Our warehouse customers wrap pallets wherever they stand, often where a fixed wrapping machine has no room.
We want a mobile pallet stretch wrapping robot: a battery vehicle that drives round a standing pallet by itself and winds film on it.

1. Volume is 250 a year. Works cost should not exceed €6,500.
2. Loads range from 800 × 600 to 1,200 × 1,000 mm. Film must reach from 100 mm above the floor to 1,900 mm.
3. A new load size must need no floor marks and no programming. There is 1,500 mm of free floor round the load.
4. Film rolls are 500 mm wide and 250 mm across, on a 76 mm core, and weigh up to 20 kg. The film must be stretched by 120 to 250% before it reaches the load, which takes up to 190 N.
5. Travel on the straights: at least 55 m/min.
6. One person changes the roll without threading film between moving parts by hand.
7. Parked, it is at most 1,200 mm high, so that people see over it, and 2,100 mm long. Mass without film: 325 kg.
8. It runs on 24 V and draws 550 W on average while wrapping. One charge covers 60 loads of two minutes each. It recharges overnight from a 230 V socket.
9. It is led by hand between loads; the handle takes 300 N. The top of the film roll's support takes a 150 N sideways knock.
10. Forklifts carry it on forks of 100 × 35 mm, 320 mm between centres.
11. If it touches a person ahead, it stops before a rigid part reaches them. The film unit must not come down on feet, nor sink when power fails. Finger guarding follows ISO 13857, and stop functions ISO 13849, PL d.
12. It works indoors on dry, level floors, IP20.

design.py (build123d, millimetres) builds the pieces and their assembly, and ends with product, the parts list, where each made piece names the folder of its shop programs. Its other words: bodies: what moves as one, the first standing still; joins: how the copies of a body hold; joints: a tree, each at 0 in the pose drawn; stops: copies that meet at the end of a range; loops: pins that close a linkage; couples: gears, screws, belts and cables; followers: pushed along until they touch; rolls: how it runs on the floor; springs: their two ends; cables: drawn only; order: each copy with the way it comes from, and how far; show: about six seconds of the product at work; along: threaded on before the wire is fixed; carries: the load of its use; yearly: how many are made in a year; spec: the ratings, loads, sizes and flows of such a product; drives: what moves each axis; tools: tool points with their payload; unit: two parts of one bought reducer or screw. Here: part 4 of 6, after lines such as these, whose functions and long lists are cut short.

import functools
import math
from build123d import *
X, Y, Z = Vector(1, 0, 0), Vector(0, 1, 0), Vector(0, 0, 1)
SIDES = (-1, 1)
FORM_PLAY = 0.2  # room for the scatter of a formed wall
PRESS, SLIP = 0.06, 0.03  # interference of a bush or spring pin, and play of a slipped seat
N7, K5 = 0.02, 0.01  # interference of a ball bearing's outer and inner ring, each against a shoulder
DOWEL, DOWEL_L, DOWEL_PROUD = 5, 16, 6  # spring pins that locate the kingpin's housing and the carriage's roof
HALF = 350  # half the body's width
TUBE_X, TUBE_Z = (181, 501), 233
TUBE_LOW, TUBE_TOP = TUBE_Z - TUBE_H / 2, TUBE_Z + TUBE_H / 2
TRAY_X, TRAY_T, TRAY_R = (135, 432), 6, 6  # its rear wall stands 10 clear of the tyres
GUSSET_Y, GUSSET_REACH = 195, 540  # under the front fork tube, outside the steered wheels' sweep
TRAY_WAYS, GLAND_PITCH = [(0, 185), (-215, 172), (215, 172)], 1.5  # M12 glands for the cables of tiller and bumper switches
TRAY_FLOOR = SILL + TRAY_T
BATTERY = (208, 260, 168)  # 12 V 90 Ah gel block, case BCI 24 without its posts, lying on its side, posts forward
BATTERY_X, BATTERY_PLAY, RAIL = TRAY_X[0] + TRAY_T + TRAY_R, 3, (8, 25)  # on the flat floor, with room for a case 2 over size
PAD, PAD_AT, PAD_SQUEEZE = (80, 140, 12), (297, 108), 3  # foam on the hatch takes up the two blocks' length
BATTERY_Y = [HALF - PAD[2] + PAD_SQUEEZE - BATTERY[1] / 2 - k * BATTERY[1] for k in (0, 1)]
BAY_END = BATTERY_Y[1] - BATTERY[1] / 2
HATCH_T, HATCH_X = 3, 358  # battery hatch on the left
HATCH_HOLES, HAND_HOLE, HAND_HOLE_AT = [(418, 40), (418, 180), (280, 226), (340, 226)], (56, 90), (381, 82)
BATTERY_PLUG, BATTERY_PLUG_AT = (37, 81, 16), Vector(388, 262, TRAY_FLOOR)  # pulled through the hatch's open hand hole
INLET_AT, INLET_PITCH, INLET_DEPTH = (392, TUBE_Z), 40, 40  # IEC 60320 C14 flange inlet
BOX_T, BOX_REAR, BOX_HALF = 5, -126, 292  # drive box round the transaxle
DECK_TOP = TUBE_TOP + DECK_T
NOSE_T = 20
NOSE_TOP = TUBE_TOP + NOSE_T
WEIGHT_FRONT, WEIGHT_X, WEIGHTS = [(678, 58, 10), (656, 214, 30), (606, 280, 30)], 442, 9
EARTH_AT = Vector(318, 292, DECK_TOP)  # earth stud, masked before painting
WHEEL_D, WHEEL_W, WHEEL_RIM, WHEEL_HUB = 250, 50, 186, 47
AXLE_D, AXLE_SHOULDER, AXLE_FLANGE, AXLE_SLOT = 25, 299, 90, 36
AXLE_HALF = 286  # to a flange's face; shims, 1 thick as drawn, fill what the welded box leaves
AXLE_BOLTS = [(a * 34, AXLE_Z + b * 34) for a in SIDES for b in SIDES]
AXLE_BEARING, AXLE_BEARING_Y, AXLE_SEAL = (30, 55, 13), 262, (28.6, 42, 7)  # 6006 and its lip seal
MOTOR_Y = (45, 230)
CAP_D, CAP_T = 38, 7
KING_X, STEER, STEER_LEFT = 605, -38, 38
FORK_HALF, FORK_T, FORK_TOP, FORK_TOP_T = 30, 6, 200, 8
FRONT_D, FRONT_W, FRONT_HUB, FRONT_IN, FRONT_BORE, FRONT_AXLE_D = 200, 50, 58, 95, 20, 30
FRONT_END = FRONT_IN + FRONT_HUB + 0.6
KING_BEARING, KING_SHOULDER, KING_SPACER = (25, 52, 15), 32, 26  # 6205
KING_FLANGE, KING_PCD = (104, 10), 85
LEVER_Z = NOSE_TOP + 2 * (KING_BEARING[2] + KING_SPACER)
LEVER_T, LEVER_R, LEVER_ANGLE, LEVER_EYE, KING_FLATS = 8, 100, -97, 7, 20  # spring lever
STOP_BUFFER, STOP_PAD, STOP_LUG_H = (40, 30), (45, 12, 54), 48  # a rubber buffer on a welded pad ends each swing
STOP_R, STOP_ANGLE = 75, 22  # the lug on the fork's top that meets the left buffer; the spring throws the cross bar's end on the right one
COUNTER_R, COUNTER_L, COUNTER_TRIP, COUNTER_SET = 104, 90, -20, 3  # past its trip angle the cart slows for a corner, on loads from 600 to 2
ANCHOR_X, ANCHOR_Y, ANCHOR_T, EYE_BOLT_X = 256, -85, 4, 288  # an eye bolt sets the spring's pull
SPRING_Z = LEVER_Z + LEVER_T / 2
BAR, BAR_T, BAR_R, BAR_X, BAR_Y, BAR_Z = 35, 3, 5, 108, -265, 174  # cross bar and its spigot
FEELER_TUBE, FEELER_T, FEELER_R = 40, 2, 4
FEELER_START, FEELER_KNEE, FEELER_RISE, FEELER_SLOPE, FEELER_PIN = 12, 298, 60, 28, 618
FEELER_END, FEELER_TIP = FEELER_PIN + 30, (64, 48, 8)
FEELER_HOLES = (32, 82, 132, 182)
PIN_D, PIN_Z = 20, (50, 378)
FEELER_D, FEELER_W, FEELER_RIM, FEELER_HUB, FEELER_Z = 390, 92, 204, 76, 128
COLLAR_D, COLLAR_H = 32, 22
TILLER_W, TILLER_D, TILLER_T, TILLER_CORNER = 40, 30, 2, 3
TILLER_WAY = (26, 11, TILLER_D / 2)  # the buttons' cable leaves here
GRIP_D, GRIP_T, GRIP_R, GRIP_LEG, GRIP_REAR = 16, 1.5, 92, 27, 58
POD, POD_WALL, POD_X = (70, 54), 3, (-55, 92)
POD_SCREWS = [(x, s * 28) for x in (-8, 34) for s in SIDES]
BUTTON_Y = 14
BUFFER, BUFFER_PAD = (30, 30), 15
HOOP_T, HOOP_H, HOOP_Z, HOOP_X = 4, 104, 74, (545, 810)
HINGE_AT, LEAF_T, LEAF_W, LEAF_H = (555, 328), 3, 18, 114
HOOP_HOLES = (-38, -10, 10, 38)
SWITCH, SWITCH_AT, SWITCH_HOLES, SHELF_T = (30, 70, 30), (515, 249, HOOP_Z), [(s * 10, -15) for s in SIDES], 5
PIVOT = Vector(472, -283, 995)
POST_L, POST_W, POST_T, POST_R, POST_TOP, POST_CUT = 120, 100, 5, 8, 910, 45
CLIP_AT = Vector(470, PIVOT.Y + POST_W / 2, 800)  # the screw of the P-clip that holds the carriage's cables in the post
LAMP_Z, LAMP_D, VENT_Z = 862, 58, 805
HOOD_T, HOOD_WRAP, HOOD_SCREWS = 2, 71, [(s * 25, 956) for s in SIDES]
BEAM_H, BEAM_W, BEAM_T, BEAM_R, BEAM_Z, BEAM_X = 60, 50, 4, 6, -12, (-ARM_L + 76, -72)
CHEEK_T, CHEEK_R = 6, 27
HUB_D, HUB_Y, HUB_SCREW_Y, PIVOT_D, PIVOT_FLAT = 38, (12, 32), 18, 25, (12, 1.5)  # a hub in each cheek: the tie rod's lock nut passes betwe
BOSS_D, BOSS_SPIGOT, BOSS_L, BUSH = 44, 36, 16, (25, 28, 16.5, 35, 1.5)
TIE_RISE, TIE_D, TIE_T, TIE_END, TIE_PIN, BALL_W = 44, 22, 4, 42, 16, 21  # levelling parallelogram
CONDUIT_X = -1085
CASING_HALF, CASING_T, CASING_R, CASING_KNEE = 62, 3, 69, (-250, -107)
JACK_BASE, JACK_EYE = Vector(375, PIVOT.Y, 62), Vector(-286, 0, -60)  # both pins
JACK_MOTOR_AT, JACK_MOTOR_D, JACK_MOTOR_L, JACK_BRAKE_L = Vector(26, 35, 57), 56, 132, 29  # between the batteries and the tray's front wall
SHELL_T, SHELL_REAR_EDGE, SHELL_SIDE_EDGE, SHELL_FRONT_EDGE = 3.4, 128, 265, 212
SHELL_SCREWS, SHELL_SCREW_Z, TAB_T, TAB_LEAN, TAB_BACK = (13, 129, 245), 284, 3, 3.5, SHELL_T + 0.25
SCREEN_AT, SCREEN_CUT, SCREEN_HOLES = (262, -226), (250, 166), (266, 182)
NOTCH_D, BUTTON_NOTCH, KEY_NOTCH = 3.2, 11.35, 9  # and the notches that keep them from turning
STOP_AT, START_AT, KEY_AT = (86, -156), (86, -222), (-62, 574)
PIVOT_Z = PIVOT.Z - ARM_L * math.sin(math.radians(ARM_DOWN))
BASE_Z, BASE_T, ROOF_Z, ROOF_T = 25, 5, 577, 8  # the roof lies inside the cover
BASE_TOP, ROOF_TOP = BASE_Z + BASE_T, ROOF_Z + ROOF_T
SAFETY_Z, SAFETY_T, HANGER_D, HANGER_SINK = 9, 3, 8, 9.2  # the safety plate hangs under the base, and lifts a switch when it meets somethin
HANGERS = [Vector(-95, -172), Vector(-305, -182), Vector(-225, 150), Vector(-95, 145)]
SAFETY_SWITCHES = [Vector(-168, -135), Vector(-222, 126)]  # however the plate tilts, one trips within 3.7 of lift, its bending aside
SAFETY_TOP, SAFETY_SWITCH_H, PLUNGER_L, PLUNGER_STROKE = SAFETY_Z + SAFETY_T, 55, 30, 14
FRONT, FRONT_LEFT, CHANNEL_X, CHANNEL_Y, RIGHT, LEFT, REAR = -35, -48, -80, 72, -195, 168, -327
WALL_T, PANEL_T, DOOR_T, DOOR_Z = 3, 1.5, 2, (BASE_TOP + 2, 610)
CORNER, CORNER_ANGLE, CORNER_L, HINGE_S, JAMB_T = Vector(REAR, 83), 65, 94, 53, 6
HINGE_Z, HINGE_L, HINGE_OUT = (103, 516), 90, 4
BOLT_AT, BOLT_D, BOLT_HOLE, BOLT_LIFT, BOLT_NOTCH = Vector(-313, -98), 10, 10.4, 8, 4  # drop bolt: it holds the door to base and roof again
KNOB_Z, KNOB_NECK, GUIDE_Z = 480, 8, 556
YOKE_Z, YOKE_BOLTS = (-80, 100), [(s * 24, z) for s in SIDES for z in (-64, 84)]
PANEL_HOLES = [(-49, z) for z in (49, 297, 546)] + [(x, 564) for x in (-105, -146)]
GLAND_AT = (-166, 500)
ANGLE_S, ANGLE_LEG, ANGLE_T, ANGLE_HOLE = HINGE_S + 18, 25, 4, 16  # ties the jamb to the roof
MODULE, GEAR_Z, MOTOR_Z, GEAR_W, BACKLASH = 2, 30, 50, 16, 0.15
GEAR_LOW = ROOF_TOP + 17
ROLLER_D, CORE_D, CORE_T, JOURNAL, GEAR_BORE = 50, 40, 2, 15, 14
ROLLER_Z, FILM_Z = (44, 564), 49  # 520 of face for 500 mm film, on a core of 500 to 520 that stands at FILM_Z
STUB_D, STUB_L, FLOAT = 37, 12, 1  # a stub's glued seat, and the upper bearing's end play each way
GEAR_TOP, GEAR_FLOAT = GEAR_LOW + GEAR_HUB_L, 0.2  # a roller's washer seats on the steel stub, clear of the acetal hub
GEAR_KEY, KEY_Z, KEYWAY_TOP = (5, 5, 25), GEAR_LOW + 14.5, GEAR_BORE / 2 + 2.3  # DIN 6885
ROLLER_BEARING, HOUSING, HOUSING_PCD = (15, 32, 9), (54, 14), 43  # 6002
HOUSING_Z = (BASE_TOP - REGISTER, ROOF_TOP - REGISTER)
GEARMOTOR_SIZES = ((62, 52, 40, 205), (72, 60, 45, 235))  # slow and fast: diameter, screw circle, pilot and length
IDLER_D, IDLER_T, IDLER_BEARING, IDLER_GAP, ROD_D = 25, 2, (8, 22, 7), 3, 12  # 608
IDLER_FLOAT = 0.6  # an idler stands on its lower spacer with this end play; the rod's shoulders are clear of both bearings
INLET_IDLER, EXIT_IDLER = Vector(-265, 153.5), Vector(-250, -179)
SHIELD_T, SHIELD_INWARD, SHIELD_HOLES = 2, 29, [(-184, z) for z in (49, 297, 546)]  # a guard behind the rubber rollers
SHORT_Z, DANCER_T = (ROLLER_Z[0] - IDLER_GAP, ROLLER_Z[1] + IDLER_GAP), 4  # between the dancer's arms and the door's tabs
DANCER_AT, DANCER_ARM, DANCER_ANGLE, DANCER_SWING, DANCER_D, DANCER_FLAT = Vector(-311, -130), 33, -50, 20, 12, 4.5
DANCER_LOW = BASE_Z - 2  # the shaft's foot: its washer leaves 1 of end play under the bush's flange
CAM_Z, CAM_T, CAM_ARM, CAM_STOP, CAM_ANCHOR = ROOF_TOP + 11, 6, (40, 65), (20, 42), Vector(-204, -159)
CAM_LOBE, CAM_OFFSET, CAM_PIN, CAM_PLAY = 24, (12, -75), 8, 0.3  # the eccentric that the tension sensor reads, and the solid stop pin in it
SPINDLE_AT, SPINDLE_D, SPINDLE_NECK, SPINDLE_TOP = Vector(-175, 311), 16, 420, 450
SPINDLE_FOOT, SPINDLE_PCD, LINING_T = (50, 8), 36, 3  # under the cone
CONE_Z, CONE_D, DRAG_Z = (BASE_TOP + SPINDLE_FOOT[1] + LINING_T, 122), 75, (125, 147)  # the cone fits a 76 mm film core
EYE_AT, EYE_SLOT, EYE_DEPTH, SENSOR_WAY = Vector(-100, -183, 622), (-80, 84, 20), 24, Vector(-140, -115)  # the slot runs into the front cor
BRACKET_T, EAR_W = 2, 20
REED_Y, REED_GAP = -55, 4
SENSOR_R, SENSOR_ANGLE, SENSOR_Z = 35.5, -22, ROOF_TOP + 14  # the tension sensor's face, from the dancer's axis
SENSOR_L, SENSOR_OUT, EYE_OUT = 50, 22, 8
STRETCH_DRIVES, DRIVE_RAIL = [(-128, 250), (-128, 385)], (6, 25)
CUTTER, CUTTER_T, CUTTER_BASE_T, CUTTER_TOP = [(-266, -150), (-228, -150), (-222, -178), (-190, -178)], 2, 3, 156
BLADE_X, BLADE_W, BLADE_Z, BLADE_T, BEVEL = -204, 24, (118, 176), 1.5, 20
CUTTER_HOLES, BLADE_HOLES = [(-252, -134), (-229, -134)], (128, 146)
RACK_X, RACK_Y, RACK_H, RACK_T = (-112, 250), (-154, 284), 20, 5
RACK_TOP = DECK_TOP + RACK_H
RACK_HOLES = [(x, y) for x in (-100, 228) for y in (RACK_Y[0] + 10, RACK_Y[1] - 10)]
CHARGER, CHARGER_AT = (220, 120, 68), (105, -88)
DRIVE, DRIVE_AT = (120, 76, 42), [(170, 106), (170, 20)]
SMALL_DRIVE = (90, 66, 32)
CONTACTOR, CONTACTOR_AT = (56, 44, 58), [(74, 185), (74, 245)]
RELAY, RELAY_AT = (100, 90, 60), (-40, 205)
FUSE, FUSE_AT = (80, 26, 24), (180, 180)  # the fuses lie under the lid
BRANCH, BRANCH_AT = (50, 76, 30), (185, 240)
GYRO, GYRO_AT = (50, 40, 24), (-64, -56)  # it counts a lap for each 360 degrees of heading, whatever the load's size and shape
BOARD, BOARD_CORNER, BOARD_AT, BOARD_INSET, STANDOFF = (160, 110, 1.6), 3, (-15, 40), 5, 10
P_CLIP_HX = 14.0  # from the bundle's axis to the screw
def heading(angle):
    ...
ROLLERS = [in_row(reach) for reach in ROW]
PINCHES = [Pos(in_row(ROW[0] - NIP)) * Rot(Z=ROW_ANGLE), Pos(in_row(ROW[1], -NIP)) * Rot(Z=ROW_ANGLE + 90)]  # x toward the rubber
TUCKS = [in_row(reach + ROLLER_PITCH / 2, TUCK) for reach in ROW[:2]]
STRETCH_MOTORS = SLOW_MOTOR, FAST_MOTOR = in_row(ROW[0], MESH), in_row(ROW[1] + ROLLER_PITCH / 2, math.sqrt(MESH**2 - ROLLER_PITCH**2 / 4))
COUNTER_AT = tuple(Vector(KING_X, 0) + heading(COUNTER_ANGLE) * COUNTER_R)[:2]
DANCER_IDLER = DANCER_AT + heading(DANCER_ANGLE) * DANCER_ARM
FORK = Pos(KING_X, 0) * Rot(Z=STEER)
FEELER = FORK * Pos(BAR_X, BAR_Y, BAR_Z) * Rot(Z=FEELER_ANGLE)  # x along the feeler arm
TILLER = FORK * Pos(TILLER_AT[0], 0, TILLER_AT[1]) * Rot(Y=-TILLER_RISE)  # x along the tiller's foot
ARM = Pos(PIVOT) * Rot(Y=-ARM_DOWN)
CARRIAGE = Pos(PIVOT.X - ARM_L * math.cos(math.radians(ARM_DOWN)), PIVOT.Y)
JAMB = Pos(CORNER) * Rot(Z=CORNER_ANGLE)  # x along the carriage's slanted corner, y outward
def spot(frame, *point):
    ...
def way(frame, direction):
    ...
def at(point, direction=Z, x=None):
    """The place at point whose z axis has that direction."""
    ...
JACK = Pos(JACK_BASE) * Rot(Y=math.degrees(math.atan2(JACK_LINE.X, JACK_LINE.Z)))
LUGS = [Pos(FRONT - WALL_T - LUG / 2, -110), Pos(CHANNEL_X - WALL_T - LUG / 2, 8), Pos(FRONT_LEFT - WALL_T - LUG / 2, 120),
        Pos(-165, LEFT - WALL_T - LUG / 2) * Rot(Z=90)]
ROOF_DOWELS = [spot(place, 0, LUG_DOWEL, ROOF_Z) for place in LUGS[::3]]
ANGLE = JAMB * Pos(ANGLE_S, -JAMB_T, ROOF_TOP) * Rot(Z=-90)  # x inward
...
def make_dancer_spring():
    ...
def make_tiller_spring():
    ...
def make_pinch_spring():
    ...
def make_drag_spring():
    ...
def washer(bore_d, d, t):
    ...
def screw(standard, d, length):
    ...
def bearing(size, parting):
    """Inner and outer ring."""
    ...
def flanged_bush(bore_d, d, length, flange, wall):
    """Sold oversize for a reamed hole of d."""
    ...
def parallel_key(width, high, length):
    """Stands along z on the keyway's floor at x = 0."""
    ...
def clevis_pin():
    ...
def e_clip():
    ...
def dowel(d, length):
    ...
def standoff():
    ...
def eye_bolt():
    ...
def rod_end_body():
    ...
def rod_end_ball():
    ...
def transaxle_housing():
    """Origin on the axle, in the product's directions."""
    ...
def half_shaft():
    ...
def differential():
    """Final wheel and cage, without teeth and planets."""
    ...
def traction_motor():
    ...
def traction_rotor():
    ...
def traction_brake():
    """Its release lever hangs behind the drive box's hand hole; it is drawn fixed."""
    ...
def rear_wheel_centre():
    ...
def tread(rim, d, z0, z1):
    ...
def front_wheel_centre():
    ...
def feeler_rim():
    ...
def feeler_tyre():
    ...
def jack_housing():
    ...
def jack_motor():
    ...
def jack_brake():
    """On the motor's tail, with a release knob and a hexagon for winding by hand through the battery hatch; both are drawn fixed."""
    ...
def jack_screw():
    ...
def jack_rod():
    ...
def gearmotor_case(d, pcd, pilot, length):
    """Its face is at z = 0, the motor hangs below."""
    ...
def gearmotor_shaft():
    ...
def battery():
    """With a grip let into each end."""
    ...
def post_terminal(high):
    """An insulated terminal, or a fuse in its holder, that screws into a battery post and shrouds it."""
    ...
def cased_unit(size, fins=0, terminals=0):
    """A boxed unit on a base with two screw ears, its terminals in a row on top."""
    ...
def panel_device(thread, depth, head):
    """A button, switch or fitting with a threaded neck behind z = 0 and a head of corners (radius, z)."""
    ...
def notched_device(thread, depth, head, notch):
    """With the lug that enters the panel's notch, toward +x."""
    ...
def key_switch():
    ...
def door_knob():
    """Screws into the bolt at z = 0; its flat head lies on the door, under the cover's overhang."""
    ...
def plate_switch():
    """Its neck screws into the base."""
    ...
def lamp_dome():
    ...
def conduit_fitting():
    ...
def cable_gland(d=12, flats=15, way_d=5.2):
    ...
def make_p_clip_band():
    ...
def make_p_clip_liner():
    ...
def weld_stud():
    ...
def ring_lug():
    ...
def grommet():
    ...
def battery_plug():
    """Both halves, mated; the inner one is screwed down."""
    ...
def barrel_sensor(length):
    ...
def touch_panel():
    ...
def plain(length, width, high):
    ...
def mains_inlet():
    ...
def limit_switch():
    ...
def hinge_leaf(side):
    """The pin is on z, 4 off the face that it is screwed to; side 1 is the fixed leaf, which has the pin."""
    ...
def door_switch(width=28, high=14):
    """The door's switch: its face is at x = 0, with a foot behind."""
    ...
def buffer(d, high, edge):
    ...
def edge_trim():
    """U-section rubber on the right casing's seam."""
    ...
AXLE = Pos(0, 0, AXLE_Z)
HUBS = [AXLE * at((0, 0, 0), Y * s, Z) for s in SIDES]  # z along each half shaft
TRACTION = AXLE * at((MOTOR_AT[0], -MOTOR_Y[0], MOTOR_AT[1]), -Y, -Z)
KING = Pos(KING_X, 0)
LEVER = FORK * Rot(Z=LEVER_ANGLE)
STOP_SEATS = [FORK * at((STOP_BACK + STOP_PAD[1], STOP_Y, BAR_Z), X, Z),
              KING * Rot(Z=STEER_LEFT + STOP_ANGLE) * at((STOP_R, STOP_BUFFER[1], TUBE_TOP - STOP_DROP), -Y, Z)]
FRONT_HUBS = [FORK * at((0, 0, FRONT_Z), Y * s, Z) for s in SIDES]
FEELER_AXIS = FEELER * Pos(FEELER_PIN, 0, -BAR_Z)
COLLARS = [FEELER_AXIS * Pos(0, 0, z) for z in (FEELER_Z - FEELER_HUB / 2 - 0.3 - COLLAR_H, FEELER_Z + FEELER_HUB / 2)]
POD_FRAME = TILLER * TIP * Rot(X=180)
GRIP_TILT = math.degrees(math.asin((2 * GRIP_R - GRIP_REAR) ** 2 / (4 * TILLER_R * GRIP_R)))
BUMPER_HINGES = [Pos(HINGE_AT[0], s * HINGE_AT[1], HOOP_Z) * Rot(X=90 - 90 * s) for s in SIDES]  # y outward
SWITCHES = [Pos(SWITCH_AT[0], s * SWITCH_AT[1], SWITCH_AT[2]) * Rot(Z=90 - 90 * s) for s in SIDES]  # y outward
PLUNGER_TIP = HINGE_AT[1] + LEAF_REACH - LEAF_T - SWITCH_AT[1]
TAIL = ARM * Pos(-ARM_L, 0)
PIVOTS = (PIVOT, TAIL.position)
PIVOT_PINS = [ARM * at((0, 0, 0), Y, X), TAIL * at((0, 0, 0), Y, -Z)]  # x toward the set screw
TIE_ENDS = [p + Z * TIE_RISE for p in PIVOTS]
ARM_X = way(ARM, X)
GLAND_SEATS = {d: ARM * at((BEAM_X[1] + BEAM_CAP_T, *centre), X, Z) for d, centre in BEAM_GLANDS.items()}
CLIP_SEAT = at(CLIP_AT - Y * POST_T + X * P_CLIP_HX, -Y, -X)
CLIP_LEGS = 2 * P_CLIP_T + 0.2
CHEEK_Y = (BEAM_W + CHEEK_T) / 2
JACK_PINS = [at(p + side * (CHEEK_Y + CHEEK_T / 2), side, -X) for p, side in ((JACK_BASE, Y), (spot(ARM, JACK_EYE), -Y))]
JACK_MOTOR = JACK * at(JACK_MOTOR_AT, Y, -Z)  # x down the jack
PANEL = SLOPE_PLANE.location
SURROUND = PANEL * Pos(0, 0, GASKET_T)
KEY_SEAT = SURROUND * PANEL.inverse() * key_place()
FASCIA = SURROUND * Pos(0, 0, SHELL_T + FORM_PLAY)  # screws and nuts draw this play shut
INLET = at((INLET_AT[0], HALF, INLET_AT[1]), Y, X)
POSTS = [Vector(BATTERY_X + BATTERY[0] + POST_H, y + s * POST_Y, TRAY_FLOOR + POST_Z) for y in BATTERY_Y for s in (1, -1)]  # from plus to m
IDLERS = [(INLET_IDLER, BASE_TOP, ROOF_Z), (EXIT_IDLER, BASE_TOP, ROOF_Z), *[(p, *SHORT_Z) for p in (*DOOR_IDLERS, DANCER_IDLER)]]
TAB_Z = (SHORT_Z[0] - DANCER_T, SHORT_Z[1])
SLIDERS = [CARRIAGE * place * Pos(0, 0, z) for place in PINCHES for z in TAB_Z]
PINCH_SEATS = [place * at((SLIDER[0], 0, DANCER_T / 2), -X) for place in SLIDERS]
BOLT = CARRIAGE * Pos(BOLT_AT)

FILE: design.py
PLATE_SWITCHES = [CARRIAGE * Pos(p) for p in SAFETY_SWITCHES]
DANCER = CARRIAGE * Pos(DANCER_AT)
CORNER_FRAME = CARRIAGE * JAMB
SPINDLE = CARRIAGE * Pos(SPINDLE_AT)
SENSORS = [CARRIAGE * SENSOR * at((0, 0, SENSOR_Z - ROOF_TOP), -X), CARRIAGE * EYE * at((0, 0, EYE_AT.Z - ROOF_TOP), -X)]  # on their brackets' faces


def meshing(driver, turn, teeth, centre, own_teeth):
    """The angle at which a gear's teeth lie in the gaps of its driver."""
    line = math.degrees(math.atan2(centre.Y - driver.Y, centre.X - driver.X))
    return line + 180 - (180 - (line - turn) * teeth) / own_teeth


ROLLER_MOTORS = (SLOW_MOTOR, FAST_MOTOR, FAST_MOTOR)
ROLLER_TURNS = [meshing(motor, 0, MOTOR_Z, roller, GEAR_Z) for motor, roller in zip(ROLLER_MOTORS, ROLLERS)]
ROLLER_FRAMES = [CARRIAGE * Pos(p) * Rot(Z=a) for p, a in zip(ROLLERS, ROLLER_TURNS)]
MOTOR_FRAMES = [CARRIAGE * Pos(p) for p in STRETCH_MOTORS]
STRETCH_SEATS = [CARRIAGE * at((FRONT - WALL_T - DRIVE_RAIL[0], *p), -X, Z) for p in STRETCH_DRIVES]


def shell_tabs():
    return [Pos(p.X, p.Y, SHELL_SCREW_Z) * Rot(Z=math.degrees(math.atan2(-n.Y, -n.X))) * Pos(TAB_BACK, 0) for p, n in shell_fixings()]


# Screws, nuts and washers: where each sits, and the job that it does there.
# Screws in the tapped holes of wheels, kingpin, pivots, gears and rollers go in with thread locker.

FIXINGS = {}


def fix(job, name, points, direction=Z, frame=Location()):
    """Heads and nuts stand toward direction from their points."""
    FIXINGS.setdefault(name, []).extend((job, frame * at(p, direction)) for p in points)


def seats(name):
    return [place for _, place in FIXINGS[name]]


def fixings(*jobs):
    return [(f"{name}-{k}", place) for name, rows in FIXINGS.items() for k, (job, place) in enumerate(rows, 1) if job in jobs]


for s, side, hub, front, hinge, switch in zip(SIDES, ("right", "left"), HUBS, FRONT_HUBS, BUMPER_HINGES, SWITCHES):
    fix("transaxle", "Bolt M8x20", [(x, s * BOX_HALF, z) for x, z in AXLE_BOLTS], Y * s)
    fix(f"{side} hub", "Countersunk screw M8x20", [(0, 0, AXLE_SHOULDER + WHEEL_HUB + CAP_T)], Z, hub)
    fix("front washers", "Large washer M10", [(0, 0, FRONT_END)], Z, front)
    fix("front wheels", "Button screw M10x20", [(0, 0, FRONT_END + 2.5)], Z, front)
    fix(f"{side} hinge bolt", "Bolt M8x130", [(HINGE_AT[0], s * HINGE_AT[1], HOOP_Z - LEAF_H / 2)], -Z)
    fix(f"{side} hinge nut", "Lock nut M8", [(HINGE_AT[0], s * HINGE_AT[1], HOOP_Z + LEAF_H / 2)])
    fix(f"{side} hoop", "Button screw M5x12", [(0, HALF + LEAF_T - HINGE_AT[1], z) for z in HOOP_HOLES], Y, hinge)
    fix(f"{side} leaf", "Clinch nut M5", [(0, HALF - HOOP_T - LEAF_T - HINGE_AT[1], z) for z in HOOP_HOLES], -Y, hinge)
    fix("switch screws", "Cap screw M4x40", [(*p, SWITCH[2] / 2) for p in SWITCH_HOLES], Z, switch)
    fix("switch nuts", "Lock nut M4", [(*p, -SWITCH[2] / 2 - SHELF_T) for p in SWITCH_HOLES], -Z, switch)
    fix("casing washers", "Large washer M8", [p + Y * s * CASING_HALF for p in PIVOTS], Y * s)
    fix("casings", "Button screw M8x16", [p + Y * s * (CASING_HALF + 2) for p in PIVOTS], Y * s)
fix("kingpin housing", "Cap screw M8x20", circle_of(4, KING_PCD, (KING_X, 0, NOSE_TOP + KING_FLANGE[1]), 45))
fix("lever washer", "Large washer M10", [(KING_X, 0, LEVER_Z + LEVER_T)])
fix("lever", "Button screw M10x20", [(KING_X, 0, LEVER_Z + LEVER_T + 2.5)])
fix("eye bolt stop", "Nut M8", [(ANCHOR_X + ANCHOR_T, ANCHOR_Y, SPRING_Z)], X)
fix("eye bolt", "Nut M8", [(ANCHOR_X, ANCHOR_Y, SPRING_Z)], -X)
fix("corner sensor", "Sensor nut", [(*COUNTER_AT, NOSE_TOP)])
fix("corner sensor below", "Sensor nut", [(*COUNTER_AT, TUBE_TOP)], -Z)
fix("feeler bolts", "Bolt M8x50", [(x, -FEELER_TUBE / 2, 0) for x in FEELER_HOLES[:2]], -Y, FEELER)
fix("feeler nuts", "Lock nut M8", [(x, FEELER_TUBE / 2, 0) for x in FEELER_HOLES[:2]], Y, FEELER)
fix("feeler clamp", "Bolt M8x30", [(FEELER_PIN + PIN_D / 2 + 30, 0, FEELER_RISE)], X, FEELER)
for place in COLLARS:
    fix("feeler collars", "Set screw M6x6", [(COLLAR_D / 2, 0, COLLAR_H / 2)], X, place)
fix("tiller bolt", "Bolt M12x80", [(0, -FORK_HALF, 0)], -Y, TILLER)
fix("tiller nut", "Lock nut M12", [(0, FORK_HALF, 0)], Y, TILLER)
fix("pod", "Tapping screw", [(x, y, -4) for x, y in POD_SCREWS], -Z, POD_FRAME)

fix("pod buttons", "Panel nut M16", [(POD_X[1] - POD_WALL, s * BUTTON_Y, -2) for s in SIDES], -X, POD_FRAME)
fix("battery plug", "Cap screw M3x20", plug_screws(BATTERY_PLUG_AT + Z * BATTERY_PLUG[2]))
fix("earth", "Nut M6", [EARTH_AT + Z * 3])
fix("hatch", "Button screw M5x8", [(x, HALF + HATCH_T, z) for x, z in HATCH_HOLES], Y)
fix("inlet", "Button screw M3x8", [(s * INLET_PITCH / 2, 0, 3) for s in SIDES], Z, INLET)
fix("rack", "Button screw M5x25", [(x, y, RACK_TOP) for x, y in RACK_HOLES])
fix("units", "Button screw M4x8", unit_screws(RACK_TOP + 3))
fix("board", "Button screw M3x6", board_screws(BOARD_AT, RACK_TOP + STANDOFF + BOARD[2]))
for k, tab in enumerate(shell_tabs(), 1):
    frame = tab * Pos(-TAB_BACK, 0) * Rot(Y=TAB_LEAN)
    fix(f"tab {k}", "Clinch nut M6", [(TAB_BACK * math.cos(math.radians(TAB_LEAN)) + TAB_T, 0, 0)], X, frame)
    fix("shell washers", "Washer M6", [(0, 0, 0)], -X, frame)
    fix("shell", "Button screw M6x12", [(-1.6, 0, 0)], -X, frame)
fix("touch panel", "Button screw M4x10", corners_of(SCREEN_HOLES, SCREEN_AT, 0), -Z, SURROUND)
fix("lid inserts", "Threaded insert M5", lid_screws(-SHELL_T), -Z, PANEL)
fix("lid", "Button screw M5x10", lid_screws(0), Z, FASCIA)
fix("panel buttons", "Panel nut M22", [STOP_AT, START_AT], -Z, SURROUND)
fix("key switch", "Panel nut M16", [(0, 0, -SHELL_T - 0.3)], -Z, KEY_SEAT)
fix("cable clip", "Button screw M5x16", [CLIP_AT], Y)
fix("clip washer", "Washer M5", [(P_CLIP_HX, 0, CLIP_LEGS)], Z, CLIP_SEAT)
fix("clip nut", "Lock nut M5", [(P_CLIP_HX, 0, CLIP_LEGS + 1)], Z, CLIP_SEAT)
fix("hood", "Button screw M4x8", [(PIVOT.X + POST_L / 2 + HOOD_T, PIVOT.Y + y, z) for y, z in HOOD_SCREWS], X)
for end, pin, tie, s, lock in zip(("head", "tail"), PIVOT_PINS, TIE_ENDS, (-1, 1), ("Thin nut M16", "Fine thin nut M16")):
    fix(f"{end} hub", "Set screw M6x8", [(PIVOT_D / 2 - PIVOT_FLAT[1] + 8, 0, side * HUB_SCREW_Y) for side in SIDES], X, pin)
    for side in (-Y, Y):
        fix(f"{end} tie washers", "Large washer M8", [tie + side * POST_W / 2], side)
        fix(f"{end} tie", "Button screw M8x16", [tie + side * (POST_W / 2 + 2)], side)
    fix("tie nuts", lock, [tie + ARM_X * s * TIE_END], ARM_X * -s)
fix("yoke bolts", "Bolt M8x20", [(CHANNEL_X + POST_T, y, PIVOT_Z + z) for y, z in YOKE_BOLTS], X, CARRIAGE)
fix("yoke nuts", "Lock nut M8", [(CHANNEL_X - WALL_T, y, PIVOT_Z + z) for y, z in YOKE_BOLTS], -X, CARRIAGE)
fix("roof", "Cap screw M8x20", [place.position + Z * ROOF_TOP for place in LUGS], Z, CARRIAGE)
fix("lower housings", "Button screw M5x16", housing_screws(BASE_Z), -Z, CARRIAGE)
fix("upper housings", "Button screw M5x20", housing_screws(HOUSING_Z[1] + HOUSING[1], 60), Z, CARRIAGE)
fix("hanger screws", "Countersunk screw M4x30", [p + Z * (SAFETY_Z + 0.1) for p in HANGERS], -Z, CARRIAGE)
fix("hanger washers", "Large washer M4", [p + Z * BASE_TOP for p in HANGERS], Z, CARRIAGE)
fix("hangers", "Lock nut M4", [p + Z * (BASE_TOP + 1) for p in HANGERS], Z, CARRIAGE)
fix("gearmotors", "Button screw M5x16", gearmotor_screws(ROOF_TOP), Z, CARRIAGE)
for k, frame in enumerate(ROLLER_FRAMES + MOTOR_FRAMES, 1):
    z = GEAR_TOP + GEAR_FLOAT * (k <= len(ROLLERS))
    fix(f"gear washer {k}", "End washer M5", [(0, 0, z)], Z, frame)
    fix(f"gear screw {k}", "Button screw M5x12", [(0, 0, z + 1.5)], Z, frame)
fix("idler feet", "Button screw M5x16", [p + Z * BASE_Z for p in (INLET_IDLER, EXIT_IDLER)], -Z, CARRIAGE)
fix("idler heads", "Button screw M5x16", [p + Z * ROOF_TOP for p in (INLET_IDLER, EXIT_IDLER)], Z, CARRIAGE)
for job, points in (("tuck rods", TUCKS), ("dancer rod", [DANCER_IDLER])):
    fix(job, "Button screw M5x16", [p + Z * (SHORT_Z[0] - DANCER_T) for p in points], -Z, CARRIAGE)
    fix(job, "Button screw M5x16", [p + Z * (SHORT_Z[1] + DANCER_T) for p in points], Z, CARRIAGE)
for k, place in enumerate(PINCHES, 1):  # the roller hangs on its upper washer; a plain one below leaves it free to slide
    fix(f"pinch shim {k}", "Washer M5", [Z * TAB_Z[0]], -Z, CARRIAGE * place)
    for z, up in ((TAB_Z[0] - 1, -Z), (TAB_Z[1] + DANCER_T, Z)):
        fix(f"pinch washers {k}", "Large washer M5", [Z * z], up, CARRIAGE * place)
        fix(f"pinch rod {k}", "Button screw M5x16", [Z * z + up], up, CARRIAGE * place)
for z, up in ((DANCER_LOW, -Z), (CAM_Z + CAM_T, Z)):
    fix("dancer washers", "Large washer M5", [(0, 0, z)], up, DANCER)
    fix("dancer", "Button screw M5x10", [Z * z + up], up, DANCER)
fix("spring tab", "Cap screw M4x20", [(0, 0, BRACKET_T)], Z, SPRING_TAB)
fix("roof brackets", "Button screw M4x8", [p + Z * BRACKET_T for p in roof_screws()[:-2]], Z, CARRIAGE)
fix("door switch", "Button screw M4x8", [p + Z * 3 for p in roof_screws()[-2:]], Z, CARRIAGE)
for frame in SENSORS:
    fix("sensor back nuts", "Sensor nut", [(0, 0, -BRACKET_T)], -Z, frame)
    fix("sensor front nuts", "Sensor nut", [(0, 0, 0)], Z, frame)
fix("jamb leaves", "Black screw M4x8", hinge_screws(1, 2), Y, CORNER_FRAME)
fix("door leaves", "Black screw M4x8", hinge_screws(-1, 2), Y, CORNER_FRAME)
fix("door nuts", "Clinch nut M4", hinge_screws(-1, -DOOR_T), -Y, CORNER_FRAME)
fix("jamb angle", "Button screw M4x10", angle_screws(0), Y, CORNER_FRAME)
fix("angle foot", "Button screw M6x12", [(ANGLE_HOLE, 0, ANGLE_T)], Z, CARRIAGE * ANGLE)
fix("stretch drives", "Button screw M4x8", stretch_drive_screws(FRONT - WALL_T - DRIVE_RAIL[0] - 3), -X, CARRIAGE)
fix("wall", "Clinch nut M4", [(x, RIGHT + PANEL_T + WALL_T, z) for x, z in PANEL_HOLES], Y, CARRIAGE)
fix("wall", "Clinch nut M4", [(x, LEFT - WALL_T, z) for x, z in SHIELD_HOLES], -Y, CARRIAGE)
fix("roller guard", "Black screw M4x8", [(x, LEFT + SHIELD_T, z) for x, z in SHIELD_HOLES], Y, CARRIAGE)
fix("carriage fitting", "Panel nut M20", [(FRONT - WALL_T, *GLAND_AT)], -X, CARRIAGE)
fix("panel washers", "Large washer M4", [(x, RIGHT, z) for x, z in PANEL_HOLES], -Y, CARRIAGE)
fix("side panel", "Button screw M4x10", [(x, RIGHT - 1, z) for x, z in PANEL_HOLES], -Y, CARRIAGE)
for fixing in COVER_FIXINGS:  # the screws draw the formed wall's play shut
    fix("cover washers", "Large washer M4", [(-2 * FORM_PLAY, 0, 0)], -X, CARRIAGE * fixing * COVER_SCREW)
    fix("cover", "Button screw M4x12", [(-2 * FORM_PLAY - 1, 0, 0)], -X, CARRIAGE * fixing * COVER_SCREW)
fix("cutter", "Button screw M5x8", [(*p, BASE_TOP + CUTTER_BASE_T) for p in CUTTER_HOLES], Z, CARRIAGE)
fix("blade", "Button screw M4x12", [(BLADE_X, CUTTER[-1][1], z) for z in BLADE_HOLES], -Y, CARRIAGE)
fix("blade nuts", "Lock nut M4", [(BLADE_X, CUTTER[-1][1] + 2 * CUTTER_T + BLADE_T, z) for z in BLADE_HOLES], Y, CARRIAGE)
fix("spindle", "Button screw M6x12", circle_of(3, SPINDLE_PCD, Z * BASE_Z, 90), -Z, SPINDLE)
fix("drag washer", "Washer M16", [(0, 0, CONE_Z[1])], Z, SPINDLE)
fix("drag collar", "Set screw M6x6", [(SPINDLE_D / 2 + 6, 0, DRAG_Z[1] + 7)], X, SPINDLE)
fix("cap washer", "Large washer M6", [(0, 0, SPINDLE_TOP + 0.4)], Z, SPINDLE)
fix("roll cap", "Button screw M6x12", [(0, 0, SPINDLE_TOP + 2)], Z, SPINDLE)


if __name__ == "__main__":
    fork_side, bumper_bracket, bumper_leaf, grip, shell_tab = make_fork_side(), make_bumper_bracket(), make_bumper_leaf(), make_grip(), make_shell_tab()
    king_inner, king_outer = bearing(KING_BEARING, 33.6)
    roller_inner, roller_outer = bearing(ROLLER_BEARING, 20.4)
    idler_inner, idler_outer = bearing(IDLER_BEARING, 12.5)
    king_levels = [NOSE_TOP + k * (KING_BEARING[2] + KING_SPACER) for k in (0, 1)]
    idler_bearings = [CARRIAGE * Pos(p + Z * z) for p, low, top in IDLERS for z in (low + IDLER_GAP, top - IDLER_GAP - IDLER_FLOAT - IDLER_BEARING[2])]
    button = notched_device(22, 45, ((14.5, 0), (14.5, 8), (11.5, 9), (11.5, 12)), BUTTON_NOTCH)
    stop_button = notched_device(22, 45, ((15, 0), (15, 10), (10, 12), (10, 20), (20, 22), (20, 30, 4), (8, 34)), BUTTON_NOTCH)
    dowel_seats = [*circle_of(2, KING_PCD, (KING_X, 0, NOSE_TOP)), *[spot(CARRIAGE, p) for p in ROOF_DOWELS]]
    rod_ends = [at(p, ARM_X * s, Y.cross(ARM_X * s)) for p, s in zip(TIE_ENDS, (1, -1))]
    assembly = Compound(children=[
        Location() * make_tray(),  # Tray-1
        *[Pos(x, 0, TUBE_Z) * Rot(Z=90) * make_fork_tube() for x in TUBE_X],  # Fork tube
        *[Pos(0, s * GUSSET_Y) * make_gusset() for s in SIDES],  # Gusset
        *[p * cable_gland() for p in [*(at((TRAY_X[1], *centre), X) for centre in TRAY_WAYS), GLAND_SEATS[12]]],  # Cable gland
        Pos(BATTERY_PLUG_AT) * battery_plug(),  # Battery plug-1
        Pos(EARTH_AT) * weld_stud(),  # Earth stud-1
        Pos(EARTH_AT + Z) * washer(6.4, 11, 1),  # Toothed lock washer-1
        Pos(EARTH_AT + Z * 2) * ring_lug(),  # Earth lug-1
        Pos(0, BAY_END, TRAY_FLOOR) * make_battery_stop(),  # Battery stop-1
        Pos(BATTERY_X + BATTERY[0] + BATTERY_PLAY, 0, TRAY_FLOOR) * make_battery_rail(),  # Battery rail-1
        at((PAD_AT[0], HALF, PAD_AT[1]), -Y, X) * make_battery_pad(),  # Battery pad-1
        Location() * make_right_plate(),  # Right plate-1
        Location() * make_left_plate(),  # Left plate-1
        Location() * make_battery_hatch(),  # Battery hatch-1
        Location() * make_drive_box(),  # Drive box-1
        Location() * make_deck(),  # Deck-1
        Location() * make_nose_plate(),  # Nose plate-1
        *[Pos(0, 0, NOSE_TOP + k * NOSE_T) * make_counterweight() for k in range(WEIGHTS)],  # Counterweight
        *[p * shell_tab for p in shell_tabs()],  # Shell tab
        Location() * make_spring_anchor(),  # Spring anchor-1
        *[Pos(JACK_BASE + Y * s * CHEEK_Y) * make_jack_lug() for s in SIDES],  # Jack lug
        *[Pos(BATTERY_X, y, TRAY_FLOOR) * battery() for y in BATTERY_Y],  # Battery
        at(POSTS[0], X) * post_terminal(28),  # Post fuse-1
        *[at(p, X) * post_terminal(14) for p in POSTS[1:]],  # Battery terminal
        AXLE * transaxle_housing(),  # Transaxle housing-1
        *[p * Pos(0, 0, AXLE_HALF) * make_axle_shim() for p in HUBS],  # Axle shim
        *[p * half_shaft() for p in HUBS],  # Half shaft
        *[p * Pos(0, 0, AXLE_BEARING_Y) * washer(*AXLE_BEARING) for p in HUBS],  # Axle bearing
        *[p * Pos(0, 0, AXLE_HALF - AXLE_SEAL[2] - 2) * washer(*AXLE_SEAL) for p in HUBS],  # Axle seal
        HUBS[1] * differential(),  # Differential-1
        TRACTION * traction_motor(),  # Traction motor-1
        TRACTION * traction_rotor(),  # Traction rotor-1
        TRACTION * Pos(0, 0, MOTOR_Y[1] - MOTOR_Y[0]) * traction_brake(),  # Traction brake-1
        *[p * Pos(AXLE_D / 2 - 4, 0, AXLE_SHOULDER + 23) * parallel_key(8, 7, 36) for p in HUBS],  # Wheel key
        *[p * Pos(0, 0, AXLE_SHOULDER) * rear_wheel_centre() for p in HUBS],  # Rear wheel
        *[p * Pos(0, 0, AXLE_SHOULDER) * tread(WHEEL_RIM, WHEEL_D, 1, WHEEL_W + 1) for p in HUBS],  # Rear tyre
        *[p * Pos(0, 0, AXLE_SHOULDER + WHEEL_HUB) * make_hub_cap() for p in HUBS],  # Hub cap
        KING * Pos(0, 0, NOSE_TOP) * make_kingpin_housing(),  # Kingpin housing-1
        *[at(p + Z * DOWEL_PROUD, -Z) * washer(3, DOWEL + PRESS, DOWEL_L) for p in dowel_seats],  # Locating pin
        *[KING * Pos(0, 0, z) * king_inner for z in king_levels],  # Kingpin inner ring
        *[KING * Pos(0, 0, z) * king_outer for z in king_levels],  # Kingpin outer ring
        *[KING * Pos(0, 0, z + KING_BEARING[2]) * make_kingpin_spacer() for z in king_levels],  # Kingpin spacer
        LEVER * make_kingpin(),  # Kingpin-1
        LEVER * Pos(0, 0, LEVER_Z) * make_spring_lever(),  # Spring lever-1
        at((EYE_BOLT_X, ANCHOR_Y, SPRING_Z), X, Y) * eye_bolt(),  # Eye bolt-1
        hooked(STEER_HOOKS) * make_steering_spring(),  # Steering spring-1
        *[p * make_stop_pad() for p in STOP_SEATS],  # Stop pad
        *[p * buffer(*STOP_BUFFER, 2) for p in STOP_SEATS],  # Steering buffer
        FORK * Rot(Z=STOP_ANGLE) * Pos(STOP_R, 0, FORK_TOP) * make_stop_lug(),  # Stop lug-1
        at((*COUNTER_AT, FORK_TOP + 3), -Z) * barrel_sensor(COUNTER_L),  # Corner sensor-1
        *[FORK * Pos(0, s * (FORK_HALF - FORK_T / 2)) * fork_side for s in SIDES],  # Fork side
        FORK * make_fork_top(),  # Fork top-1
        FRONT_HUBS[1] * make_front_axle(),  # Front axle-1
        *[p * Pos(0, 0, FRONT_IN + 0.3) * front_wheel_centre() for p in FRONT_HUBS],  # Front wheel
        *[p * Pos(0, 0, FRONT_IN + 0.3 + (FRONT_HUB - FRONT_W) / 2) * tread(152, FRONT_D, 0, FRONT_W) for p in FRONT_HUBS],  # Front tyre
        FORK * at((tiller_stop()[0], 0, tiller_stop()[1]), Y) * make_tiller_stop(),  # Tiller stop-1
        FORK * Pos(BAR_X, 0, BAR_Z) * Rot(Z=-90) * make_cross_bar(),  # Cross bar-1
        FORK * at((BAR_X + BAR / 2, 0, BAR_Z), X) * make_buffer_pad(),  # Buffer pad-1
        FORK * at((BAR_X + BAR / 2 + BUFFER_PAD, 0, BAR_Z), X) * buffer(*BUFFER, 10),  # Tiller buffer-1
        FEELER * make_feeler_spigot(),  # Feeler spigot-1
        FEELER * make_feeler_root(),  # Feeler root-1
        FEELER * Pos(FEELER_KNEE, 0) * Rot(Y=-FEELER_SLOPE) * make_feeler_crank(),  # Feeler crank-1
        FEELER * Pos(0, 0, FEELER_RISE) * make_feeler_reach(),  # Feeler reach-1
        FEELER * Pos(FEELER_END, 0, FEELER_RISE) * make_feeler_tip(),  # Feeler tip-1
        FEELER_AXIS * make_feeler_pin(),  # Feeler pin-1
        *[p * make_feeler_collar() for p in COLLARS],  # Feeler collar
        FEELER_AXIS * Pos(0, 0, FEELER_Z) * feeler_rim(),  # Feeler rim-1
        FEELER_AXIS * Pos(0, 0, FEELER_Z) * feeler_tyre(),  # Feeler tyre-1
        TILLER * make_tiller(),  # Tiller-1
        TILLER * Rot(X=90) * make_tiller_sleeve(),  # Tiller sleeve-1
        *[p * make_spring_ear() for p in RETURN_EARS],  # Spring ear
        RETURN_EARS[1] * make_fork_bridge(),  # Fork bridge-1
        hooked(TILLER_HOOKS, way(FORK, Y)) * make_tiller_spring(),  # Tiller spring-1
        TILLER * Pos(TILLER_WAY) * grommet(),  # Grommet-1
        *[POD_FRAME * Pos(GRIP_REAR, 0) * Rot(Y=-GRIP_TILT) * Rot(X=a) * Pos(0, TILLER_W / 2) * grip for a in (0, 180)],  # Grip
        POD_FRAME * make_pod_top(),  # Pod top-1
        POD_FRAME * make_pod_bottom(),  # Pod bottom-1
        *[POD_FRAME * at((POD_X[1], s * BUTTON_Y, -2), X) * panel_device(16, 20, ((10, 0), (10, 2), (7.5, 2), (7.5, 4))) for s in SIDES],  # Drive button
        Pos(0, 0, HOOP_Z) * make_bumper_hoop(),  # Bumper hoop-1
        *[p * bumper_bracket for p in BUMPER_HINGES],  # Bumper bracket
        *[p * bumper_leaf for p in BUMPER_HINGES],  # Bumper leaf
        *[p * make_hinge_sleeve() for p in BUMPER_HINGES],  # Hinge sleeve
        *[p * Pos(0, HALF - HINGE_AT[1]) * make_bumper_strip() for p in BUMPER_HINGES],  # Bumper strip
        *[p * make_bumper_flag() for p in BUMPER_HINGES],  # Bumper flag
        *[p * make_switch_shelf() for p in SWITCHES],  # Switch shelf
        *[p * limit_switch() for p in SWITCHES],  # Bumper switch
        *[p * at((0, PLUNGER_TIP, 0), -Y) * dowel(8, 26) for p in SWITCHES],  # Switch plunger
        Location() * make_post_foot(),  # Post foot-1
        at((PIVOT.X, PIVOT.Y, 0), X, Z) * make_post(),  # Post-1
        *[Pos(PIVOT + Y * s * (POST_W - POST_T) / 2) * make_post_cheek() for s in SIDES],  # Post cheek
        Pos(PIVOT) * make_post_hood(),  # Post hood-1
        at((PIVOT.X + POST_L / 2, PIVOT.Y, LAMP_Z), X) * panel_device(20, 14, ((LAMP_D / 2, 0), (LAMP_D / 2, 8))),  # Lamp base-1
        at((PIVOT.X + POST_L / 2, PIVOT.Y, LAMP_Z), X) * lamp_dome(),  # Lamp dome-1
        *[at(p + Y * s * POST_W / 2, Y * -s) * make_pivot_boss() for p in PIVOTS for s in SIDES],  # Pivot boss
        *[at(p + Y * s * (POST_W / 2 - BOSS_L), Y * -s) * flanged_bush(*BUSH) for p in PIVOTS for s in SIDES],  # Pivot bush
        *[p * make_pivot_pin() for p in PIVOT_PINS],  # Pivot pin
        *[p * Rot(X=a) * make_arm_hub() for p in PIVOT_PINS for a in (180, 0)],  # Arm hub
        ARM * Pos(0, 0, BEAM_Z) * make_arm_beam(),  # Arm beam-1
        ARM * make_beam_cap(),  # Beam cap-1
        GLAND_SEATS[16] * cable_gland(16, 20, 9.2),  # Power gland-1
        CLIP_SEAT * make_p_clip_band(),  # Clip band-1
        CLIP_SEAT * make_p_clip_liner(),  # Clip liner-1
        *[ARM * Pos(0, s * CHEEK_Y) * make_head_cheek() for s in SIDES],  # Head cheek
        *[TAIL * Pos(0, s * CHEEK_Y) * make_tail_cheek() for s in SIDES],  # Tail cheek
        ARM * at((CONDUIT_X, 0, BEAM_Z - BEAM_H / 2), -Z) * conduit_fitting(),  # Conduit fitting-1
        CARRIAGE * at((FRONT, *GLAND_AT), X) * conduit_fitting(),  # Conduit fitting-2
        at((TIE_ENDS[0] + TIE_ENDS[1]) / 2, ARM_X) * make_tie_rod(),  # Tie rod-1
        rod_ends[0] * rod_end_body(),  # Rod end-1
        rod_ends[1] * rod_end_body(),  # Fine rod end-1
        Pos(TIE_ENDS[0]) * rod_end_ball(),  # Rod end ball-1
        Pos(TIE_ENDS[1]) * rod_end_ball(),  # Fine rod end ball-1
        *[at(p, Y) * make_tie_pin() for p in TIE_ENDS],  # Tie pin
        *[at(p + Y * s * BALL_W / 2, Y * s) * make_tie_spacer() for p in TIE_ENDS for s in SIDES],  # Tie spacer
        JACK * jack_housing(),  # Jack housing-1
        JACK_MOTOR * jack_motor(),  # Jack motor-1
        JACK_MOTOR * Pos(0, 0, JACK_MOTOR_L) * jack_brake(),  # Jack brake-1
        JACK * jack_screw(),  # Jack screw-1
        JACK * jack_rod(),  # Jack rod-1

        *[p * clevis_pin() for p in JACK_PINS],  # Jack pin
        *[p * Pos(0, 0, -BEAM_W - 2 * CHEEK_T - 1.62) * e_clip() for p in JACK_PINS],  # Jack clip
        ARM * make_right_casing(),  # Right casing-1
        ARM * make_left_casing(),  # Left casing-1
        ARM * edge_trim(),  # Right edge trim-1
        ARM * mirror(edge_trim(), Plane.XZ),  # Left edge trim-1
        Location() * make_shell(),  # Shell-1
        PANEL * make_panel_gasket(),  # Panel gasket-1
        SURROUND * make_surround(),  # Panel surround-1
        FASCIA * Pos(SCREEN_AT) * touch_panel(),  # Touch panel-1
        FASCIA * Pos(STOP_AT) * Rot(Z=-90) * stop_button,  # Emergency stop-1
        FASCIA * Pos(START_AT) * Rot(Z=-90) * button,  # Start button-1
        KEY_SEAT * Pos(0, 0, FORM_PLAY) * key_switch(),  # Key switch-1
        Location() * make_electrics_plate(),  # Electrics plate-1
        *[Pos(*p, DECK_TOP) * washer(5.3, 10, RACK_H - RACK_T) for p in RACK_HOLES],  # Plate spacer
        Pos(*CHARGER_AT, RACK_TOP) * cased_unit(CHARGER, 9, 5),  # Charger-1
        *[Pos(*p, RACK_TOP) * cased_unit(DRIVE, 5, 5) for p in DRIVE_AT],  # Motor drive
        *[Pos(*p, RACK_TOP) * cased_unit(CONTACTOR, 0, 2) for p in CONTACTOR_AT],  # Contactor
        Pos(*RELAY_AT, RACK_TOP) * cased_unit(RELAY, 0, 7),  # Safety relay-1
        Pos(*FUSE_AT, RACK_TOP) * cased_unit(FUSE, 0, 2),  # Main fuse-1
        Pos(*BRANCH_AT, RACK_TOP) * cased_unit(BRANCH, 0, 6),  # Fuse block-1
        Pos(*GYRO_AT, RACK_TOP) * cased_unit(GYRO, 0, 2),  # Heading sensor-1
        *[Pos(p) * standoff() for p in board_screws(BOARD_AT, RACK_TOP)],  # Standoff
        Pos(*BOARD_AT, RACK_TOP + STANDOFF) * make_control_board(),  # Control board-1
        INLET * mains_inlet(),  # Mains inlet-1
        CARRIAGE * Pos(0, 0, PIVOT_Z) * make_yoke_back(),  # Yoke back-1
        *[CARRIAGE * Pos(0, s * (POST_W - POST_T) / 2, PIVOT_Z) * make_yoke_cheek() for s in SIDES],  # Yoke cheek
        CARRIAGE * make_carriage_base(),  # Carriage base-1
        CARRIAGE * make_safety_plate(),  # Safety plate-1
        *[CARRIAGE * at(p + Z * BASE_TOP, -Z) * washer(4.3, HANGER_D, BASE_TOP - SAFETY_TOP) for p in HANGERS],  # Hanger spacer
        *[p * Pos(0, 0, BASE_TOP) * plate_switch() for p in PLATE_SWITCHES],  # Plate switch
        *[p * Pos(0, 0, SAFETY_TOP) * dowel(6, PLUNGER_L) for p in PLATE_SWITCHES],  # Plate plunger
        CARRIAGE * make_carriage_wall(),  # Carriage wall-1
        CARRIAGE * make_carriage_roof(),  # Carriage roof-1
        *[CARRIAGE * p * Pos(0, 0, ROOF_Z) * make_wall_lug() for p in LUGS],  # Wall lug
        CORNER_FRAME * make_door_jamb(),  # Door jamb-1
        CARRIAGE * ANGLE * make_jamb_angle(),  # Jamb angle-1
        CARRIAGE * make_drive_rail(),  # Drive rail-1
        CARRIAGE * make_side_panel(),  # Side panel-1
        CARRIAGE * make_roller_guard(),  # Roller guard-1
        CARRIAGE * make_door(),  # Door-1
        *[CARRIAGE * Pos(0, 0, z) * make_door_tab() for z in TAB_Z],  # Door tab
        *[p * make_pinch_slider() for p in SLIDERS],  # Pinch slider
        *[p * make_pinch_spring() for p in PINCH_SEATS],  # Pinch spring
        BOLT * Pos(0, 0, GUIDE_Z) * make_bolt_guide(),  # Bolt guide-1
        BOLT * Rot(Z=-90) * make_door_bolt(),  # Door bolt-1
        BOLT * at((-BOLT_D / 2, 0, KNOB_Z), -X) * door_knob(),  # Door knob-1
        *[CORNER_FRAME * Pos(HINGE_S, HINGE_OUT, z) * hinge_leaf(1) for z in HINGE_Z],  # Jamb leaf
        *[CORNER_FRAME * Pos(HINGE_S, HINGE_OUT, z) * hinge_leaf(-1) for z in HINGE_Z],  # Door leaf
        CARRIAGE * Pos(REAR + DOOR_T + REED_GAP, REED_Y, ROOF_TOP) * door_switch(),  # Door switch-1
        CARRIAGE * at((REAR + DOOR_T, REED_Y, ROOF_TOP + 8), X, Y) * plain(28, 12, 3),  # Door magnet-1
        *[p * Pos(0, 0, ROLLER_Z[0]) * make_roller_core() for p in ROLLER_FRAMES],  # Roller core
        *[p * Pos(0, 0, ROLLER_Z[0]) * make_roller_sleeve() for p in ROLLER_FRAMES],  # Roller sleeve
        *[p * make_lower_stub() for p in ROLLER_FRAMES],  # Lower stub
        *[p * make_upper_stub() for p in ROLLER_FRAMES],  # Upper stub
        *[CARRIAGE * Pos(p + Z * z) * make_bearing_housing() for z in HOUSING_Z for p in ROLLERS],  # Bearing housing
        *[CARRIAGE * Pos(p + Z * z) * roller_inner for z in (HOUSING_Z[0], HOUSING_Z[1] + FLOAT) for p in ROLLERS],  # Roller inner ring
        *[CARRIAGE * Pos(p + Z * z) * roller_outer for z in (HOUSING_Z[0], HOUSING_Z[1] + FLOAT) for p in ROLLERS],  # Roller outer ring
        *[p * make_gear_spacer() for p in ROLLER_FRAMES],  # Gear spacer
        *[p * Pos(GEAR_BORE / 2 - 3, 0, KEY_Z) * parallel_key(*GEAR_KEY) for p in ROLLER_FRAMES + MOTOR_FRAMES],  # Gear key
        *[p * Pos(0, 0, GEAR_LOW) * make_roller_gear() for p in ROLLER_FRAMES],  # Roller gear
        *[p * Pos(0, 0, GEAR_LOW) * make_motor_gear() for p in MOTOR_FRAMES],  # Motor gear
        MOTOR_FRAMES[0] * Pos(0, 0, ROOF_Z) * gearmotor_case(*GEARMOTOR_SIZES[0]),  # Slow gearmotor-1
        MOTOR_FRAMES[0] * Pos(0, 0, ROOF_Z) * gearmotor_shaft(),  # Slow gearmotor shaft-1
        MOTOR_FRAMES[1] * Pos(0, 0, ROOF_Z) * gearmotor_case(*GEARMOTOR_SIZES[1]),  # Fast gearmotor-1
        MOTOR_FRAMES[1] * Pos(0, 0, ROOF_Z) * gearmotor_shaft(),  # Fast gearmotor shaft-1
        *[p * cased_unit(SMALL_DRIVE, 4, 5) for p in STRETCH_SEATS],  # Stretch drive
        *[CARRIAGE * Pos(p + Z * (low + IDLER_GAP)) * make_long_idler() for p, low, _ in IDLERS[:2]],  # Long idler
        *[CARRIAGE * Pos(p + Z * (low + IDLER_GAP)) * make_short_idler() for p, low, _ in IDLERS[2:]],  # Short idler
        *[CARRIAGE * Pos(p + Z * low) * make_long_rod() for p, low, _ in IDLERS[:2]],  # Long rod
        *[CARRIAGE * Pos(p + Z * low) * make_short_rod() for p, low, _ in IDLERS[2:]],  # Short rod
        *[p * idler_inner for p in idler_bearings],  # Idler inner ring
        *[p * idler_outer for p in idler_bearings],  # Idler outer ring
        *[CARRIAGE * Pos(p + Z * z) * washer(8.2, 12, IDLER_GAP) for p, low, top in IDLERS for z in (low, top - IDLER_GAP - IDLER_FLOAT)],  # Idler spacer
        DANCER * make_dancer_shaft(),  # Dancer shaft-1
        *[DANCER * Pos(0, 0, z) * Rot(Z=DANCER_ANGLE) * make_dancer_arm() for z in TAB_Z],  # Dancer arm
        *[DANCER * at((0, 0, z), up) * flanged_bush(DANCER_D, 14, 9, 20, 1) for z, up in ((BASE_Z, -Z), (ROOF_TOP, Z))],  # Dancer bush
        DANCER * Pos(0, 0, ROOF_TOP + 1) * washer(12.2, 18, CAM_Z - ROOF_TOP - 1),  # Cam spacer-1
        DANCER * Pos(0, 0, CAM_Z) * make_dancer_cam(),  # Dancer cam-1
        DANCER * Pos(heading(CAM_STOP[1]) * CAM_STOP[0] + Z * ROOF_Z) * dowel(CAM_PIN + K5, 24),  # Dancer stop-1
        CARRIAGE * Pos(CAM_ANCHOR + Z * ROOF_TOP) * washer(4.3, 10, SPRING_TAB.position.Z - ROOF_TOP),  # Tab spacer-1
        SPRING_TAB * make_spring_tab(),  # Spring tab-1
        hooked(DANCER_HOOKS) * make_dancer_spring(),  # Dancer spring-1
        CARRIAGE * SENSOR * make_sensor_bracket(),  # Sensor bracket-1
        CARRIAGE * EYE * make_photocell_bracket(),  # Photocell bracket-1
        SENSORS[0] * Pos(0, 0, SENSOR_OUT) * barrel_sensor(SENSOR_L),  # Tension sensor-1
        SENSORS[1] * Pos(0, 0, EYE_OUT) * barrel_sensor(SENSOR_L),  # Photocell-1
        CARRIAGE * make_carriage_cover(),  # Carriage cover-1
        CARRIAGE * make_cutter_base(),  # Cutter base-1
        CARRIAGE * make_cutter_bracket(),  # Cutter bracket-1
        CARRIAGE * at((BLADE_X, CUTTER[-1][1] + CUTTER_T, 0), Y, -X) * make_blade(),  # Film blade-1
        CARRIAGE * make_blade_shield(),  # Blade shield-1
        SPINDLE * make_spindle(),  # Roll spindle-1
        SPINDLE * Pos(0, 0, BASE_TOP) * make_spindle_foot(),  # Spindle foot-1
        SPINDLE * Pos(0, 0, CONE_Z[0] - LINING_T) * make_drag_lining(),  # Drag lining-1
        SPINDLE * make_roll_cone(),  # Roll cone-1
        SPINDLE * Pos(0, 0, DRAG_Z[0]) * make_drag_spring(),  # Drag spring-1
        SPINDLE * Pos(0, 0, DRAG_Z[1]) * make_drag_collar(),  # Drag collar-1
        SPINDLE * make_roll_cap(),  # Roll cap-1
        *[p * screw("ISO7380", 4, 8) for p in seats("Black screw M4x8")],  # Black screw M4x8
        *[p * screw("ISO4017", 8, 20) for p in seats("Bolt M8x20")],  # Bolt M8x20
        *[p * screw("ISO4017", 8, 30) for p in seats("Bolt M8x30")],  # Bolt M8x30
        *[p * screw("ISO4017", 8, 50) for p in seats("Bolt M8x50")],  # Bolt M8x50
        *[p * screw("ISO4017", 8, 130) for p in seats("Bolt M8x130")],  # Bolt M8x130
        *[p * screw("ISO4017", 12, 80) for p in seats("Bolt M12x80")],  # Bolt M12x80
        *[p * screw("ISO7380", 3, 6) for p in seats("Button screw M3x6")],  # Button screw M3x6
        *[p * screw("ISO7380", 3, 8) for p in seats("Button screw M3x8")],  # Button screw M3x8
        *[p * screw("ISO7380", 4, 8) for p in seats("Button screw M4x8")],  # Button screw M4x8
        *[p * screw("ISO7380", 4, 10) for p in seats("Button screw M4x10")],  # Button screw M4x10
        *[p * screw("ISO7380", 4, 12) for p in seats("Button screw M4x12")],  # Button screw M4x12
